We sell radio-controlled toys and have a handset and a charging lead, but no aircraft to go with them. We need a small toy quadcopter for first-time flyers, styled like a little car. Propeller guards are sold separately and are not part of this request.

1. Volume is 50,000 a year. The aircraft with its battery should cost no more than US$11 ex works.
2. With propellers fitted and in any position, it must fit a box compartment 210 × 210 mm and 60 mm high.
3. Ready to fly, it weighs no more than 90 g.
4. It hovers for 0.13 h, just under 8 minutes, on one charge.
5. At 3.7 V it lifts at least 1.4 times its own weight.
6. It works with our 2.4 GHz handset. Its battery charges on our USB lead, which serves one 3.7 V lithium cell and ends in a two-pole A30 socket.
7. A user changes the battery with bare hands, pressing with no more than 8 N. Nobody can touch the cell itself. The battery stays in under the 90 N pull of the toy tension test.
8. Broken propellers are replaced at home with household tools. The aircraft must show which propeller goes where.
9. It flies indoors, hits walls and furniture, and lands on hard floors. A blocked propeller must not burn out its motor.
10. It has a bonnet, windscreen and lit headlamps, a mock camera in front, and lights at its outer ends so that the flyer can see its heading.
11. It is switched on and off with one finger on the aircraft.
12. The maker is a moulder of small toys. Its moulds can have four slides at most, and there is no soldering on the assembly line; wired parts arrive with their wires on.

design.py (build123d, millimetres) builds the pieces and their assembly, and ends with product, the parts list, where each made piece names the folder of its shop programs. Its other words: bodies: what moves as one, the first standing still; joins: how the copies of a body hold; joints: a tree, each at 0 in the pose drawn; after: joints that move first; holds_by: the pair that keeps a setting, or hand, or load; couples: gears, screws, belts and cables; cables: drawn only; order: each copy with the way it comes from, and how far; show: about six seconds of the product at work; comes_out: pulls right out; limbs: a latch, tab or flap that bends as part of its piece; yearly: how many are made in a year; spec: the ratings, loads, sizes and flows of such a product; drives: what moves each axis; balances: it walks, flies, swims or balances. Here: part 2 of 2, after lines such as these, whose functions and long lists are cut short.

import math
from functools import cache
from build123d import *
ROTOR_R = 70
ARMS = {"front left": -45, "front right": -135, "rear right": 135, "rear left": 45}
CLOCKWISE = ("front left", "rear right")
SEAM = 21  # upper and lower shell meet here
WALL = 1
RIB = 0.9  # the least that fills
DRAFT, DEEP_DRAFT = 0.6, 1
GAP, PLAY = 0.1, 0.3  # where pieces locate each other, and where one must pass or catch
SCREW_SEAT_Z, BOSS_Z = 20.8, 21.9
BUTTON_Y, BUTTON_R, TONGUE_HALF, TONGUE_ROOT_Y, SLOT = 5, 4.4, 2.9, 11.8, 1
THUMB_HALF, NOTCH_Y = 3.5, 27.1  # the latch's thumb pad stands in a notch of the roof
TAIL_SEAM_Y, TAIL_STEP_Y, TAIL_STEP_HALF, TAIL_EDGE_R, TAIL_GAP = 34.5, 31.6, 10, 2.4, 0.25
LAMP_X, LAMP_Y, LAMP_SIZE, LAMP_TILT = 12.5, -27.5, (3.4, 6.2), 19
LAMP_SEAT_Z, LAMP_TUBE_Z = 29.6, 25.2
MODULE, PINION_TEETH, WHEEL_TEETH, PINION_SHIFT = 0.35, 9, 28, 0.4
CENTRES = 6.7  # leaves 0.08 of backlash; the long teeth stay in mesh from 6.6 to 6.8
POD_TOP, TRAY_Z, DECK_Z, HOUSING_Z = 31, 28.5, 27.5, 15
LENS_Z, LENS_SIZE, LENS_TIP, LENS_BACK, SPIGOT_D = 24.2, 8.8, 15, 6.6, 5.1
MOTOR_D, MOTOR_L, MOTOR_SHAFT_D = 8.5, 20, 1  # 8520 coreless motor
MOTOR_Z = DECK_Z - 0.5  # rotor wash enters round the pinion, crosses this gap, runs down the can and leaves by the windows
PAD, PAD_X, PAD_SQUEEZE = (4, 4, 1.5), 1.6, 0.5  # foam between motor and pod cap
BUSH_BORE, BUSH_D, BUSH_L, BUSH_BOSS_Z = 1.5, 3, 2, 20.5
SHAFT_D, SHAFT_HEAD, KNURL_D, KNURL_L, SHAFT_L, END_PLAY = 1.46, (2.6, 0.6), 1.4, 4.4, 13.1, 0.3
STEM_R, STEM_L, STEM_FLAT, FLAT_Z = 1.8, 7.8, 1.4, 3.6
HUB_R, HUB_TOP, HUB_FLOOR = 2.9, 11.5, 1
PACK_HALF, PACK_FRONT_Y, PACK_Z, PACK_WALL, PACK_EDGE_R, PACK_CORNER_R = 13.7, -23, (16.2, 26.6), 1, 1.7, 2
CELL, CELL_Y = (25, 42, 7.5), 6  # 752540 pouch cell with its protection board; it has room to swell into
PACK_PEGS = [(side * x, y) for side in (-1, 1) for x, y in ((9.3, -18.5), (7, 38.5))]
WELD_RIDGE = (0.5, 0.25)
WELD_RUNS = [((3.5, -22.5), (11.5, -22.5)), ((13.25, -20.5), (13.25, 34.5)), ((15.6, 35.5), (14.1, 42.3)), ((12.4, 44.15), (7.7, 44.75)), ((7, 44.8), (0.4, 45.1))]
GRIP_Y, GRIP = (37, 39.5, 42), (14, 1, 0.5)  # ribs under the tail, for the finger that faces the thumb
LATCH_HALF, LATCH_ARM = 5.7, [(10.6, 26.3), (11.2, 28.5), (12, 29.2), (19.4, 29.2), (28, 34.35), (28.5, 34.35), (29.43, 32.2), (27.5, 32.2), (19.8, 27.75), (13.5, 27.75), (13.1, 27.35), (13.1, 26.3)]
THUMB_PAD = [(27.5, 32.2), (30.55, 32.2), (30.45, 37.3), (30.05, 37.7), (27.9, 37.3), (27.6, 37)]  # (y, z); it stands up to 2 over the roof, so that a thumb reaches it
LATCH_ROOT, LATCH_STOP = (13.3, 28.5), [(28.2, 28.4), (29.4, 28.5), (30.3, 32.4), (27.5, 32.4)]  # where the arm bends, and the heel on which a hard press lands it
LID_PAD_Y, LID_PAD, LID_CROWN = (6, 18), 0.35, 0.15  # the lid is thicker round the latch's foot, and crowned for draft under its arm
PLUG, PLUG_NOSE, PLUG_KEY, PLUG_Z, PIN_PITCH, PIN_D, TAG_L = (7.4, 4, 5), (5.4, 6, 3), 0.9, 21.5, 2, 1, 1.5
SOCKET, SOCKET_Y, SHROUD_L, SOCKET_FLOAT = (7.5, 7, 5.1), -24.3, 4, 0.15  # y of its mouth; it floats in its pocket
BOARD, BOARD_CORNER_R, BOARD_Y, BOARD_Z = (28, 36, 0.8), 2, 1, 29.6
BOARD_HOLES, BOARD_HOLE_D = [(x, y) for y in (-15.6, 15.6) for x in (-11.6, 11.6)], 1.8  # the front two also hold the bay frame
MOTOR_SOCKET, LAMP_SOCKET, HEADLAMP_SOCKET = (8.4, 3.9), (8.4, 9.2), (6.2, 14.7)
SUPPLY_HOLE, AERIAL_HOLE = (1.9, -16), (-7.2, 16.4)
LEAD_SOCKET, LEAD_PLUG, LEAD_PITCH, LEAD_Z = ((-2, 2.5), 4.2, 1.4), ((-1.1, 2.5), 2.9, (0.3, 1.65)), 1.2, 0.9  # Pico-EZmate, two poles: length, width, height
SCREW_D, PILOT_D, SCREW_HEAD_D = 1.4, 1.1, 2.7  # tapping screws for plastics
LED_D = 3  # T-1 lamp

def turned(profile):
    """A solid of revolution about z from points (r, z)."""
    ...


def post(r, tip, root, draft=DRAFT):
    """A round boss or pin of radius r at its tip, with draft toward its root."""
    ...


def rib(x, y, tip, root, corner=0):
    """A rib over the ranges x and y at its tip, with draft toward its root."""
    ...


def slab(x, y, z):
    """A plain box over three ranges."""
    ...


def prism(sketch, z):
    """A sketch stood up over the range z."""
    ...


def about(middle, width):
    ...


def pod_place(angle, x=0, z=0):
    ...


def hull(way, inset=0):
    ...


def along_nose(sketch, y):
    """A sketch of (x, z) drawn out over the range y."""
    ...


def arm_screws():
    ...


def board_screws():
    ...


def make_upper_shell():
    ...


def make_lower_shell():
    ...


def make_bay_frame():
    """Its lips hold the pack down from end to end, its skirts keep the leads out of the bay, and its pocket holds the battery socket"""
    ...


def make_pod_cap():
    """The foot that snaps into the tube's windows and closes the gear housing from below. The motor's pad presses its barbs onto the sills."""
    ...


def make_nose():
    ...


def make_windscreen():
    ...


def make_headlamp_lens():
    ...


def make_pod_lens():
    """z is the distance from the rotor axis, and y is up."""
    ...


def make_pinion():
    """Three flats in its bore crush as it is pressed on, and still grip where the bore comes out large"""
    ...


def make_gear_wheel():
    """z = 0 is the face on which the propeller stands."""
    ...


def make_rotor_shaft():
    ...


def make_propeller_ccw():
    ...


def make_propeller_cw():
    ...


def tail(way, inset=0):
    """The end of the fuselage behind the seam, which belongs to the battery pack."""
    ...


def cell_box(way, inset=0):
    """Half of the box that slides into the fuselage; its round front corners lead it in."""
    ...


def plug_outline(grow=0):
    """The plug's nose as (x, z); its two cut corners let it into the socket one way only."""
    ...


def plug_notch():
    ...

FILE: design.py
def pack_half(way):
    """Tail and cell box, hollow, with the seat for the plug and four peg bosses."""
    inside, plug_back = PACK_Z[way > 0] - way * PACK_WALL / 2, PACK_FRONT_Y + WALL + PLUG[1] + GAP
    with BuildPart() as half:
        add([tail(way), cell_box(way)])
        add([tail(way, PACK_WALL + 0.05), cell_box(way, PACK_WALL)], mode=Mode.SUBTRACT)
        for side in (-1, 1):
            add(rib((side * (PIN_PITCH + 0.2), side * 6), (plug_back, plug_back + RIB), SEAM, inside))
            add(rib(about(side * (PLUG[0] / 2 - RIB), RIB), (PACK_FRONT_Y + PACK_WALL - GAP, plug_back + RIB / 2), PLUG_Z + way * (PLUG[2] / 2 + 0.02), inside))
        with BuildPart():
            add([Pos(x, y) * post(1 if way > 0 else 1.7, SEAM, SEAM + way * 14 if y > TAIL_SEAM_Y else inside) for x, y in PACK_PEGS])
            add(hull(way, PACK_WALL / 2), mode=Mode.INTERSECT)
        add(plug_notch(), mode=Mode.SUBTRACT)
    return half.part


def weld_ridges():
    """The energy director as moulded. It is drawn into the case's rim, where it melts"""
    base, height = WELD_RIDGE
    with BuildPart() as ridges:
        for start, end in ([Vector(side * x, y, SEAM) for x, y in run] for run in WELD_RUNS for side in (-1, 1)):
            with BuildSketch(Plane(start, x_dir=Vector(0, 0, 1).cross(end - start), z_dir=end - start)):
                Polygon((-base / 2, 0), (0, -height), (base / 2, 0), align=None)
            extrude(amount=(end - start).length)
    return ridges.solids()


def make_battery_case():
    with BuildPart() as case:
        add(pack_half(-1))
        add([Pos(x, y) * post(0.8, SEAM - 3, SEAM + 1) for x, y in PACK_PEGS], mode=Mode.SUBTRACT)
        with BuildPart():
            add([rib(about(0, GRIP[0]), about(y, GRIP[1]), 9, SEAM) for y in GRIP_Y])
            add(Pos(0, 0, -GRIP[2]) * hull(-1), mode=Mode.INTERSECT)
            add(hull(-1, PACK_WALL / 2), mode=Mode.SUBTRACT)
    return case.part


def make_battery_lid():
    """The latch stands on a closed wall, so that nothing reaches the cell"""
    top, flat = PACK_Z[1], PACK_HALF - PACK_EDGE_R - GAP
    with BuildPart() as lid:
        add([pack_half(1), *weld_ridges()])
        add([Pos(x, y) * turned([(0, SEAM - 2), (0.5, SEAM - 2), (0.7, SEAM - 1.7), (0.72, SEAM), (0, SEAM)]) for x, y in PACK_PEGS])
        add(slab(about(0, 2 * PACK_HALF - PACK_WALL - 0.4), LID_PAD_Y, (top - PACK_WALL - LID_PAD, top - PACK_WALL + GAP)))
        with BuildSketch(Plane.XZ.offset(-LID_PAD_Y[0])):
            Polygon((-flat, top - GAP), (flat, top - GAP), (flat, top), (0, top + LID_CROWN), (-flat, top), align=None)
        extrude(amount=LID_PAD_Y[0] - TAIL_STEP_Y - 0.5)
        for profile, half in ((LATCH_ARM[::-1], LATCH_HALF), (THUMB_PAD, THUMB_HALF), (LATCH_STOP, WALL / 2)):
            with BuildSketch(Plane.YZ):
                Polygon(*profile, align=None)
            extrude(amount=half, both=True, taper=DRAFT)
    return lid.part


def make_flight_board():
    with BuildPart() as board:
        with BuildSketch():
            RectangleRounded(*BOARD[:2], BOARD_CORNER_R)
            with Locations(*BOARD_HOLES):
                Circle(BOARD_HOLE_D / 2, mode=Mode.SUBTRACT)
        extrude(amount=BOARD[2])
    return board.part


# ---- Bought parts
def make_bush():
    with BuildPart() as bush:
        with BuildSketch():
            Circle(BUSH_D / 2)
            Circle(BUSH_BORE / 2, mode=Mode.SUBTRACT)
        extrude(amount=BUSH_L)
        chamfer(bush.edges().filter_by(GeomType.CIRCLE), 0.1)
    return bush.part


def make_motor_can():
    """z = 0 is the front face."""
    r, hole = MOTOR_D / 2, MOTOR_SHAFT_D / 2 + 0.02
    with BuildPart() as can:
        add(turned([(0, -MOTOR_L), (r, -MOTOR_L), (r, -0.3), (r - 0.3, 0), (1.3, 0), (1.3, 0.5), (hole, 0.5), (hole, 2 - MOTOR_L), (0, 2 - MOTOR_L)]))
    return can.part


def make_motor_rotor():
    with BuildPart() as rotor:
        with BuildSketch(Plane.XY.offset(2.1 - MOTOR_L)):
            Circle(MOTOR_SHAFT_D / 2)
        extrude(amount=MOTOR_L + 3.9)
    return rotor.part


def make_motor_pad():
    """At its free thickness; z = 0 is its sticky face."""
    with BuildPart() as pad:
        Box(*PAD, align=(Align.CENTER, Align.CENTER, Align.MAX))
    return pad.part


def make_screw(length):
    r, head = SCREW_D / 2, SCREW_HEAD_D / 2
    with BuildPart() as screw:
        add(turned([(0, -length), (0.15, -length), (r, 1.12 - length), (r, 0), (head, 0), (head, 0.67), (0.95, 1.16), (0, 1.16)]))
        with BuildSketch(Plane.XY.offset(1.16)):
            Rectangle(1.5, 0.35)
            Rectangle(0.35, 1.5)
        extrude(amount=-0.7, mode=Mode.SUBTRACT)
    return screw.part


def make_led():
    """T-1 lamp with cropped leads; z = 0 is the back of its flange."""
    with BuildPart() as led:
        add(turned([(0, 0), (1.9, 0), (1.9, 1), (LED_D / 2, 1), (LED_D / 2, 3.7), (0, 3.7)]))
        add(Solid.make_sphere(LED_D / 2, Plane.XY.offset(3.7), angle1=0))
        with BuildSketch():
            with GridLocations(2.54, 0, 2, 1):
                Rectangle(0.5, 0.5)
        extrude(amount=-2.5)
    return led.part


def make_cell():
    with BuildPart() as cell:
        Box(*CELL)
        fillet(cell.edges().filter_by(Axis.Y), 1.5)
    return cell.part


def solder_tags(y):
    """The connector's two tags over the range y."""
    with BuildSketch() as tags:
        with GridLocations(PIN_PITCH, 0, 2, 1):
            Circle(PIN_D / 2 + 0.1)
    return along_nose(tags.sketch, y)


def make_plug():
    """y = 0 is the shoulder behind the nose."""
    with BuildPart() as plug:
        add(along_nose(plug_outline(), (-PLUG_NOSE[1], 0)))
        chamfer(plug.faces().sort_by(Axis.Y)[0].edges(), 0.4)
        Box(*PLUG, align=(Align.CENTER, Align.MIN, Align.CENTER))
        add(solder_tags((PLUG[1], PLUG[1] + TAG_L)))
        with Locations(Plane.ZX.offset(-PLUG_NOSE[1])), GridLocations(0, PIN_PITCH, 1, 2):
            add(turned([(0, 0), (PIN_D / 2 + 0.2, 0), (PIN_D / 2, 0.3), (PIN_D / 2, SHROUD_L), (0, SHROUD_L)]), mode=Mode.SUBTRACT)
    return plug.part


def make_socket():
    """y = 0 is the mouth of the shroud."""
    with BuildPart() as socket:
        Box(*SOCKET, align=(Align.CENTER, Align.MAX, Align.CENTER))
        add(along_nose(plug_outline(0.05), (-SHROUD_L, 0)), mode=Mode.SUBTRACT)
        chamfer(socket.faces().sort_by(Axis.Y)[-1].inner_wires()[0].edges(), 0.5)
        with Locations(Plane.ZX.offset(-SHROUD_L)), GridLocations(0, PIN_PITCH, 1, 2):
            add(turned([(0, 0), (PIN_D / 2, 0), (PIN_D / 2, SHROUD_L - 1.4), (0.2, SHROUD_L - 1), (0, SHROUD_L - 1)]))
        add(solder_tags((-SOCKET[1] - TAG_L, -SOCKET[1])))
    return socket.part


def lead_plug_outline(grow=0):
    """The leads leave along x; two ears at the other end key the plug."""
    (back, front), width, _ = LEAD_PLUG
    with BuildSketch() as outline:
        with Locations((back - grow, 0)):
            Rectangle(front - back + 2 * grow, width + 2 * grow, align=(Align.MIN, Align.CENTER))
            Rectangle(1 + 2 * grow, width + 0.5 + 2 * grow, align=(Align.MIN, Align.CENTER))
    return outline.sketch


def make_lead_socket():
    """z = 0 is the face that is soldered to the board."""
    length, width, height = LEAD_SOCKET
    with BuildPart() as socket:
        add(slab(length, about(0, width), (0, height)))
        add(prism(lead_plug_outline(0.02), LEAD_PLUG[2]), mode=Mode.SUBTRACT)
    return socket.part


def make_lead_plug():
    with BuildPart() as plug:
        add(prism(lead_plug_outline(), LEAD_PLUG[2]))
    return plug.part


# ---- Leads. All of them lie under covers
def lead(d, colour, points, body="frame"):
    """A cable through points; it leaves and arrives square to its terminals."""
    points = [Vector(*point) for point in points]
    ways = [points[1] - points[0], *(b - a for a, b in zip(points, points[2:])), points[-1] - points[-2]]
    return {"d": d, "finish": f"{colour} plastic", "through": [[body, [round(v, 2) for v in p], [round(v, 2) for v in w.normalized()]] for p, w in zip(points, ways)]}


def quadrant(angle):
    return tuple(int(math.copysign(1, f(math.radians(angle)))) for f in (math.cos, math.sin))


def lead_sockets():
    """(x, y) on the board, and the way that the leads leave, for the four motors, the four pod lamps and the two headlamps."""
    sides = [(sx * x, sy * y, 90 - 90 * sx) for x, y in (MOTOR_SOCKET, LAMP_SOCKET) for sx, sy in map(quadrant, ARMS.values())]
    return sides + [(side * HEADLAMP_SOCKET[0], -HEADLAMP_SOCKET[1], 270) for side in (1, -1)]


def arm_lead(angle, side, pole, in_pod, in_body, socket):
    """One lead of a pair: from the pod along one side of the arm's bosses, up outside the bay frame, and over its lip to the plug."""
    sx, sy = quadrant(angle)
    z, y = 24 + pole * 0.35, sy * BOARD_Y + socket[1] - pole * LEAD_PITCH / 2
    in_arm = [(r - ROTOR_R, side * 2.25, z) for r in (51, 45, 39, 33)]
    way = [(x + pole * 0.2, reach, level + pole * 0.28) for x, reach, level in in_body]
    way += [(16 + pole * 0.3, y + 2.8, 28 + pole * 0.15), *[(x, y + reach, BOARD_Z - LEAD_Z) for x, reach in ((14, 0.55), (12, 0.05), (socket[0] + LEAD_PLUG[0][1], 0))]]
    return [tuple((pod_place(angle) * Pos(*p)).position) for p in in_pod + in_arm] + [(sx * x, sy * reach, level) for x, reach, level in way]


def up_the_duct(y):
    """Under the tube's inner wall and up the groove behind it."""
    return [(-CENTRES - r, y, z) for r, z in ((3.6, 4.1), (5.2, 4.8), (5.85, 6.5), (5.88, 10), (5.9, 17), (5.92, 21), (6.7, 23.1))]


def motor_leads(name):
    """The gears reverse the sense: a clockwise rotor has an anticlockwise motor, whose leads are white and black."""
    foot, (sx, sy), leads = MOTOR_Z - MOTOR_L, quadrant(ARMS[name]), []
    waist = -sx * sy
    for pole, colour in zip((sx * sy, -sx * sy), ("white", "black") if name in CLOCKWISE else ("red", "blue")):
        y = waist * (0.85 - pole * 0.35)
        in_pod = [(-CENTRES - 1.3, y, foot), (-CENTRES - 1.33, y, foot - 0.7), (-CENTRES - 2, y, foot - 2.25), *up_the_duct(y), (-CENTRES - 9, y + waist * 0.6, 23.9 + pole * 0.3)]
        leads.append(lead(0.6, colour, arm_lead(ARMS[name], waist, pole, in_pod, [(20.6, 17, 24), (17.6, 12.4, 25.4)], MOTOR_SOCKET)))
    return leads


def pod_lamp_leads(name):
    """Down the tube's outer groove, under the motor, and up the duct beside the motor's leads."""
    (sx, sy), leads = quadrant(ARMS[name]), []
    side = sx * sy
    for pole, colour in ((side, "red"), (-side, "black")):
        y, leg = side * (0.85 + pole * 0.25), side * pole
        down = [(3.1, leg * 1.27, LENS_Z), (3.2, leg * 1.1, 20.4), (1.8, leg * 0.6, 17.9), (-0.4, leg * 0.25, 17.3), (-1.28, leg * 0.22, 15.6), (-1.32, leg * 0.22, 13), (-1.33, leg * 0.22, 9), (-1.35, leg * 0.22, 6.2),
                (-2.1, leg * 0.25 + side * 0.5, 4.4), (-3.8, y + side * 0.6, 3.8), (-CENTRES, y + side * 0.6, 3.8)]
        in_pod = down + up_the_duct(y) + [(-CENTRES - 9, y + side * 0.6, 23.9 + pole * 0.3)]
        leads.append(lead(0.4, colour, arm_lead(ARMS[name], side, pole, in_pod, [(19.4, 22.3, 24), (16.3, 18.2, 24.8)], LAMP_SOCKET)))
    return leads


def body_leads():
    leads, tag_y, board_top = [], SOCKET_Y - SOCKET[1] - TAG_L, BOARD_Z + BOARD[2]
    for side, colour in ((1, "red"), (-1, "black")):
        tag, (x, y) = side * PIN_PITCH / 2, (side * SUPPLY_HOLE[0], BOARD_Y + SUPPLY_HOLE[1])
        leads.append(lead(1.6, colour, [(tag, CELL_Y - CELL[1] / 2, PLUG_Z), (tag, PACK_FRONT_Y + WALL + PLUG[1] + TAG_L, PLUG_Z)], "pack"))
        # The socket's lead turns back over the bay frame, and comes down into its hole in the board
        turn = [(tag + side * 3.5 * (1 - math.cos(a)), tag_y - 5.2 * math.sin(a), PLUG_Z + 3.5 * (1 - math.cos(a))) for a in map(math.radians, range(0, 181, 20))]
        leads.append(lead(1.6, colour, [*turn, (side * 7.2, -28.5, 29.4), (side * 4.9, -24, 31.7), (x + side * 0.9, y - 5, board_top + 2.2), (x + side * 0.2, y - 2, board_top + 1.4), (x, y, board_top)]))
        for pole, colour in ((1, "red"), (-1, "black")):
            foot, leg, x = LAMP_TUBE_Z - 3.2, LAMP_Y + side * pole * 1.27, side * HEADLAMP_SOCKET[0] - pole * LEAD_PITCH / 2
            plug_y, z = BOARD_Y - HEADLAMP_SOCKET[1] - LEAD_PLUG[0][1], BOARD_Z - LEAD_Z
            leads.append(lead(0.4, colour, [(side * LAMP_X, leg, foot), (side * (LAMP_X - 1.5), leg, foot), (x + side * 2, leg, foot + 1.6), (x + side * 0.4, leg + 0.2, 26.2),
                                            (x, -24.2, 28.3), (x, plug_y - 3, z), (x, plug_y, z)]))
    x, y = AERIAL_HOLE[0], BOARD_Y + AERIAL_HOLE[1]
    # The aerial is a quarter wave long
    return leads + [lead(0.6, "grey", [(x, y, board_top), (x, y - 0.1, 31.4), (x, y - 1.4, 33.8), (x, y - 5, 35.5), (x, y - 13, 36), (x - 0.5, y - 26, 34.5)])]


if __name__ == "__main__":
    pods = [pod_place(angle) for angle in ARMS.values()]
    motors = {name: pod_place(angle, -CENTRES, MOTOR_Z) for name, angle in ARMS.items()}
    sockets = [Pos(x, BOARD_Y + y, BOARD_Z) * Rot(0, 0, turn) * Rot(180, 0, 0) for x, y, turn in lead_sockets()]
    rotors = {name: pod_place(angle, z=POD_TOP) * Rot(0, 0, 90) for name, angle in ARMS.items()}
    lamps = [place * Pos(0, 0, LENS_Z) * Plane.YZ.location for place in pods]
    bush, shaft, wheel, pinion, cap, pod_lens, headlamp_lens = make_bush(), make_rotor_shaft(), make_gear_wheel(), make_pinion(), make_pod_cap(), make_pod_lens(), make_headlamp_lens()
    prop_cw, prop_ccw, can, armature, pad = make_propeller_cw(), make_propeller_ccw(), make_motor_can(), make_motor_rotor(), make_motor_pad()
    led, long_screw, short_screw, lead_socket, lead_plug = make_led(), make_screw(5), make_screw(4), make_lead_socket(), make_lead_plug()
    assembly = Compound(children=[
        Location() * make_upper_shell(),  # Upper shell-1
        Location() * make_lower_shell(),  # Lower shell-1
        Location() * make_nose(),  # Nose-1
        Location() * make_windscreen(),  # Windscreen-1
        *[Pos(side * LAMP_X, LAMP_Y, LAMP_SEAT_Z) * headlamp_lens for side in (1, -1)],  # Headlamp lens
        *[Pos(side * LAMP_X, LAMP_Y, LAMP_TUBE_Z - 1) * Rot(0, 0, 90) * led for side in (1, -1)],  # Headlamp LED
        *[place * cap for place in pods],  # Pod cap
        *[place * pod_lens for place in lamps],  # Pod lens
        *[place * Pos(0, 0, LENS_BACK - 1) * led for place in lamps[:2]],  # Front pod LED
        *[place * Pos(0, 0, LENS_BACK - 1) * led for place in lamps[2:]],  # Rear pod LED
        *[place * can for name, place in motors.items() if name in CLOCKWISE],  # Motor can CCW
        *[place * can for name, place in motors.items() if name not in CLOCKWISE],  # Motor can CW
        *[place * armature for name, place in motors.items() if name in CLOCKWISE],  # Motor rotor CCW
        *[place * armature for name, place in motors.items() if name not in CLOCKWISE],  # Motor rotor CW
        *[place * Pos(0, 0, TRAY_Z - MOTOR_Z) * pinion for place in motors.values()],  # Pinion
        *[place * Pos(PAD_X, 0, -MOTOR_L) * pad for place in motors.values()],  # Motor pad
        *[place * Pos(0, 0, z) * bush for z in (TRAY_Z - BUSH_L, BUSH_BOSS_Z) for place in pods],  # Bush
        *[place * Pos(0, 0, BUSH_BOSS_Z - END_PLAY) * shaft for place in pods],  # Rotor shaft
        *[place * wheel for place in rotors.values()],  # Gear wheel
        *[place * prop_cw for name, place in rotors.items() if name in CLOCKWISE],  # Propeller CW
        *[place * prop_ccw for name, place in rotors.items() if name not in CLOCKWISE],  # Propeller CCW
        *[place * Pos(0, 0, STEM_L + HUB_FLOOR) * long_screw for place in rotors.values()],  # Propeller screw
        Pos(0, BOARD_Y, BOARD_Z) * make_flight_board(),  # Flight board-1
        *[place * lead_socket for place in sockets],  # Lead socket
        *[place * lead_plug for place in sockets],  # Lead plug
        *[place * Pos(0, 0, BOARD_Z) * Rot(180, 0, 0) * short_screw for place in board_screws()[2:]],  # Board screw
        Location() * make_bay_frame(),  # Bay frame-1
        *[place * Pos(0, 0, BOARD_Z - WALL) * Rot(180, 0, 0) * long_screw for place in board_screws()[:2]],  # Frame screw
        *[place * Pos(0, 0, SCREW_SEAT_Z) * Rot(180, 0, 0) * long_screw for place in arm_screws()],  # Shell screw
        Pos(0, SOCKET_Y, PLUG_Z) * make_socket(),  # Battery socket-1
        Location() * make_battery_case(),  # Battery case-1
        Location() * make_battery_lid(),  # Battery lid-1
        Pos(0, CELL_Y, PACK_Z[0] + PACK_WALL + CELL[2] / 2) * make_cell(),  # Cell-1
        Pos(0, PACK_FRONT_Y + WALL, PLUG_Z) * make_plug(),  # Battery plug-1
    ])


def copies(piece, numbers):
    return [f"{piece}-{n}" for n in numbers]


def moulded(folder, material, finish):
    return {"folder": folder, "material": material, "finish": finish}


def on_pod(name, x, z):
    return list(pod_place(ARMS[name], x, z).position)


UP, DOWN, FOUR, TEN = [0, 0, 1], [0, 0, -1], range(1, 5), range(1, 11)
PODS = list(enumerate(ARMS, 1))
PROPELLERS = {1: "Propeller CW-1", 2: "Propeller CCW-1", 3: "Propeller CW-2", 4: "Propeller CCW-2"}
MOTORS = {1: "CCW-1", 2: "CW-1", 3: "CCW-2", 4: "CW-2"}  # each turns against its propeller
POD_LEDS = {1: "Front pod LED-1", 2: "Front pod LED-2", 3: "Rear pod LED-1", 4: "Rear pod LED-2"}  # white in front, red at the rear
# The sense is seen from the shaft's end. The rotor's mass is counted with its can
MOTOR = {"CW": "coreless motor 8520, clockwise (red and blue leads), 3.7 V, 1.8 A, 39000 rpm under load",
         "CCW": "coreless motor 8520, anticlockwise (white and black leads), 3.7 V, 1.8 A, 39000 rpm under load"}
LEAD_PAIR = {"bought": "two-pole wire-to-board connector, Pico-EZmate type, 1.2 mm pitch, 3 A", "finish": "black plastic", "material": "PA6", "grams": 0.02}
LAMP = {"bought": "white LED lamp T-1, 3 V 20 mA, leads cropped", "finish": "clear", "material": "epoxy", "grams": 0.1}
RATIO = WHEEL_TEETH / PINION_TEETH
LATCH_TRAVEL = 5.5  # degrees; the barbs are free at 4.2, with 3.6 N, and the heel lands on the lid at 6
BUTTON_TRAVEL = 1.9

product = {
    "name": "Geared toy quadcopter",
    "yearly": 50000,
    "pieces": {
        "Upper shell": moulded("upper_shell", "ABS", "white plastic"),
        "Lower shell": moulded("lower_shell", "ABS", "white plastic"),
        "Bay frame": moulded("bay_frame", "ABS", "white plastic"),
        "Nose": moulded("nose", "ABS", "black plastic"),
        "Windscreen": moulded("windscreen", "PC", "#1c181c plastic"),  # smoked, and passes the status lamp's light
        "Headlamp lens": moulded("headlamp_lens", "PC", "#2e282c plastic"),  # smoked, and passes the headlamp's light
        "Pod lens": moulded("pod_lens", "PC", "clear"),
        "Pod cap": moulded("pod_cap", "ABS", "white plastic"),
        "Pinion": moulded("pinion", "PA6", "#f2c230 plastic"),
        "Gear wheel": moulded("gear_wheel", "acetal (POM)", "white plastic"),
        "Propeller CW": moulded("propeller_cw", "PP", "#241c20 plastic"),
        "Propeller CCW": moulded("propeller_ccw", "PP", "#241c20 plastic"),
        "Battery case": moulded("battery_case", "ABS", "white plastic"),
        "Battery lid": moulded("battery_lid", "ABS", "white plastic"),
        "Rotor shaft": {"folder": "rotor_shaft", "material": "stainless steel 420", "finish": "stainless steel"},
        "Bush": {"bought": "oil-filled sintered bronze plain bush 1.5 x 3 x 2", "material": "sintered bronze", "finish": "bronze", "grams": 0.07},
        "Flight board": {"folder": "flight_board", "material": "FR4", "finish": "green"},
        **{f"Motor can {hand}": {"bought": name, "finish": "nickel", "material": "steel", "grams": 4.85} for hand, name in MOTOR.items()},
        **{f"Motor rotor {hand}": {"bought": name, "finish": "steel", "material": "steel", "grams": 0.15} for hand, name in MOTOR.items()},
        "Motor pad": {"bought": "self-adhesive EVA foam pad 4 x 4 x 1.5", "finish": "black", "material": "foam"},
        "Cell": {"bought": "lithium-polymer pouch cell 752540, 3.7 V 500 mAh 30C, with protection circuit (15 A trip) and thermistor", "finish": "aluminium", "grams": 14},
        "Battery plug": {"bought": "two-pole battery plug A30, 15 A, 30 A in bursts", "finish": "white plastic", "material": "PA6", "grams": 0.2},
        "Battery socket": {"bought": "two-pin battery socket A30, 15 A, 30 A in bursts", "finish": "white plastic", "material": "PA6", "grams": 0.3},
        "Lead socket": LEAD_PAIR,
        "Lead plug": LEAD_PAIR,
        "Front pod LED": LAMP,
        "Rear pod LED": {**LAMP, "bought": "red LED lamp T-1, tinted, 2 V 20 mA, leads cropped", "finish": "red plastic"},
        "Headlamp LED": LAMP,
        "Propeller screw": {"bought": "TAPPING 1.4x5"},  # the stem's flat takes the torque, and the thread that the screw forms locks it
        "Board screw": {"bought": "TAPPING 1.4x4"},
        "Frame screw": {"bought": "TAPPING 1.4x5"},
        "Shell screw": {"bought": "TAPPING 1.4x5"},
    },
    "bodies": {
        "frame": ["Upper shell-1"],
        **{f"{name} rotor": [f"Gear wheel-{n}", f"Rotor shaft-{n}", PROPELLERS[n], f"Propeller screw-{n}"] for n, name in PODS},
        **{f"{name} motor": [f"Motor rotor {MOTORS[n]}", f"Pinion-{n}"] for n, name in PODS},
        "pack": ["Battery case-1", "Battery lid-1", "Cell-1", "Battery plug-1"],
    },
    "joins": [
        *[[copy, "Upper shell-1", "press"] for copy in copies("Bush", range(1, 9)) + [f"Motor can {motor}" for motor in MOTORS.values()]],
        *[[copy, "Upper shell-1", "glue"] for copy in ["Windscreen-1"] + copies("Headlamp lens", (1, 2)) + copies("Headlamp LED", (1, 2)) + copies("Pod lens", FOUR)],
        *[[f"Pod cap-{n}", "Upper shell-1", "snap"] for n in FOUR],
        *[[f"Pinion-{n}", f"Motor rotor {MOTORS[n]}", "press"] for n in FOUR],
        *[[f"Gear wheel-{n}", f"Rotor shaft-{n}", "press"] for n in FOUR],
        *[[POD_LEDS[n], f"Pod lens-{n}", "glue"] for n in FOUR],
        *[[f"Motor pad-{n}", f"Motor can {MOTORS[n]}", "glue"] for n in FOUR],
        *[[copy, "Flight board-1", "solder"] for copy in copies("Lead socket", TEN)],
        ["Battery lid-1", "Battery case-1", "weld"],  # ultrasonic, with the horn on the case's flat floor
        ["Cell-1", "Battery case-1", "glue"],  # double-sided tape
    ],
    "joints": [
        *[{"name": f"{name} rotor", "type": "hinge", "on": "frame", "moves": f"{name} rotor", "at": on_pod(name, 0, TRAY_Z), "axis": UP} for name in ARMS],
        *[{"name": f"{name} motor", "type": "hinge", "on": "frame", "moves": f"{name} motor", "at": on_pod(name, -CENTRES, DECK_Z), "axis": UP} for name in ARMS],
        {"name": "pack", "type": "slide", "on": "frame", "moves": "pack", "at": [0, TAIL_SEAM_Y, SEAM], "axis": [0, 1, 0], "range": [0, 60], "comes_out": True,
         "after": {"latch": LATCH_TRAVEL}, "holds_by": ["latch", "Upper shell-1"]},
    ],
    "limbs": [
        {"name": "latch", "of": "Battery lid-1", "box": [[-LATCH_HALF - 0.4, LATCH_ROOT[0] + 0.3, PACK_Z[1] + 0.6], [LATCH_HALF + 0.4, TAIL_STEP_Y - 0.6, 39]],
         "at": [0, *LATCH_ROOT], "axis": [-1, 0, 0], "range": [0, LATCH_TRAVEL]},
        {"name": "button", "of": "Upper shell-1", "box": [[-BUTTON_R - GAP, BUTTON_Y - BUTTON_R - GAP, BOARD_Z + 2], [BUTTON_R + GAP, TONGUE_ROOT_Y - 0.3, 47]],
         "at": [0, TONGUE_ROOT_Y, 42.5], "axis": [1, 0, 0], "range": [0, BUTTON_TRAVEL]},
    ],
    "couples": [{"follows": f"{name} motor", "drive": f"{name} rotor", "ratio": -RATIO, "between": [f"Pinion-{n}", f"Gear wheel-{n}"]} for n, name in PODS],
    # A motor gives 0.9 mN m at 39000 rpm and 2.4 mN m when starting; the spur stage passes 90 %. "speed" is that at the rated torque.
    # The propellers hover at 7400 rpm and 70 % of that torque. With 55 milliohms in cell, plug and leads, full throttle gives
    # 10000 rpm and a lift of 1.8 times the weight from a full cell, and 9300 rpm and 1.6 times at 3.7 V.
    "drives": [{"joint": f"{name} rotor", "by": [f"Motor can {MOTORS[n]}", f"Motor rotor {MOTORS[n]}"], "rated": round(0.0009 * RATIO * 0.9, 4), "peak": round(0.0024 * RATIO * 0.9, 4),
                "speed": round(39000 * 6 / RATIO), "brake": False} for n, name in PODS],
    "balances": True,
    # Rails: VBAT 3.7 V, 3.2 A in a hover, 8 to 9.5 A at full throttle and 15 A with all four rotors blocked, which cell (30C), plug, socket, the two AWG 22 leads
    # to J1 and the board's planes bear and at which the cell's protection trips; +3V, 40 mA, from U4 on VBAT.
    # Motors: Q1 to Q4 (5.7 A each) switch 2.4 A, and 4.8 A into a blocked motor, through sockets J2 to J5 and two 0.6 leads in each arm. No brakes, no encoders.
    # Blocked rotor: each switch has a shunt (R21 to R24). U1 reads their sum, and each one's share by blanking its gate for a pulse;
    # over 3 A for 0.2 s cuts all four gates until the throttle is closed.
    # Lamps: Q5 switches 9 mA each through sockets J6 to J11 and two 0.4 leads to the four pod LEDs and the two headlamps.
    # The two red lamps have 180 ohms each in series.
    # Gyroscope and accelerometer U2, receiver U3 with its wire aerial (TP3), and the roof button SW1 are on the board.
    # Stop: the button wakes U1, or makes it switch all gates off and sleep, as does a lost signal. If U1 hangs, its watchdog resets it
    # and R1 to R4 hold the gates off. The pack comes out by hand and cuts VBAT.
    "cables": [cable for name in ARMS for cable in motor_leads(name) + pod_lamp_leads(name)] + body_leads(),
    # The upper shell lies on its back until the belly is screwed on, so all that is laid in stays in. Motors and lamps come with their plugs, and their leads
    # are laid in open grooves. The board comes with the battery socket on its leads, which is laid in its pocket after the bay frame.
    "order": [
        {"put": ["Upper shell-1"]},
        {"put": copies("Bush", FOUR), "from": UP, "travel": 8},
        {"put": copies("Bush", range(5, 9)), "from": DOWN, "travel": 26},
        *[step for n in FOUR for step in (
            {"group": f"drive {n}", "steps": [{"put": [f"Motor can {MOTORS[n]}", f"Motor rotor {MOTORS[n]}"]}, {"put": [f"Pinion-{n}"], "from": UP, "travel": 8},
                                              {"put": [f"Motor pad-{n}"], "from": DOWN, "travel": 4}]},
            {"put": [f"@drive {n}"], "from": DOWN, "travel": 36})],
        {"put": copies("Rotor shaft", FOUR), "from": DOWN, "travel": 36},
        {"put": copies("Gear wheel", FOUR), "from": UP, "travel": 10},
        {"put": ["Windscreen-1"], "from": [0, -1, 0], "travel": 42},
        {"put": copies("Headlamp lens", (1, 2)), "from": UP, "travel": 18},
        {"put": copies("Headlamp LED", (1, 2)), "from": DOWN, "travel": 30},
        *[step for n, name in PODS for step in (
            {"group": f"lamp {n}", "steps": [{"put": [f"Pod lens-{n}"]}, {"put": [POD_LEDS[n]], "from": list(-Vector(1, 0, 0).rotate(Axis.Z, ARMS[name])), "travel": 8}]},
            {"put": [f"@lamp {n}"], "from": list(Vector(1, 0, 0).rotate(Axis.Z, ARMS[name])), "travel": 12})],
        {"put": copies("Pod cap", FOUR), "from": DOWN, "travel": 22},
        {"group": "board", "steps": [{"put": ["Flight board-1"]}, {"put": copies("Lead socket", TEN), "from": DOWN, "travel": 4}]},
        {"put": ["@board"], "from": DOWN, "travel": 32},
        {"put": copies("Board screw", (1, 2)), "from": DOWN, "travel": 35},
        {"put": copies("Lead plug", TEN), "from": DOWN, "travel": 32},
        {"put": ["Bay frame-1"], "from": DOWN, "travel": 32},
        {"put": copies("Frame screw", (1, 2)), "from": DOWN, "travel": 35},
        {"put": ["Battery socket-1"], "from": DOWN, "travel": 26},
        {"put": ["Nose-1"], "from": DOWN, "travel": 26},
        {"put": ["Lower shell-1"], "from": DOWN, "travel": 28},
        {"put": copies("Shell screw", range(1, 9)), "from": DOWN, "travel": 28},
        {"put": list(PROPELLERS.values()), "from": UP, "travel": 16},
        {"put": copies("Propeller screw", FOUR), "from": UP, "travel": 12},
        {"group": "pack", "steps": [{"put": ["Battery case-1"]}, {"put": ["Cell-1", "Battery plug-1"], "from": UP, "travel": 12}, {"put": ["Battery lid-1"], "from": UP, "travel": 12}]},
        {"put": ["@pack"], "from": [0, 1, 0], "travel": 62},
    ],
    "show": [
        {"move": {"button": BUTTON_TRAVEL}, "seconds": 0.3},
        {"move": {"button": 0}, "seconds": 0.2},
        {"light": True, "seconds": 0.4},
        *[{"move": {f"{name} rotor": 360 * turns * (-1 if name in CLOCKWISE else 1) for name in ARMS}, "seconds": seconds, "steady": True} for turns, seconds in ((1, 1.2), (4, 1.5), (12, 2), (13, 1))],
    ],
    "spec": {"grams": 72, "volts": 3.7, "watts": 12, "run_hours": 0.13},
}
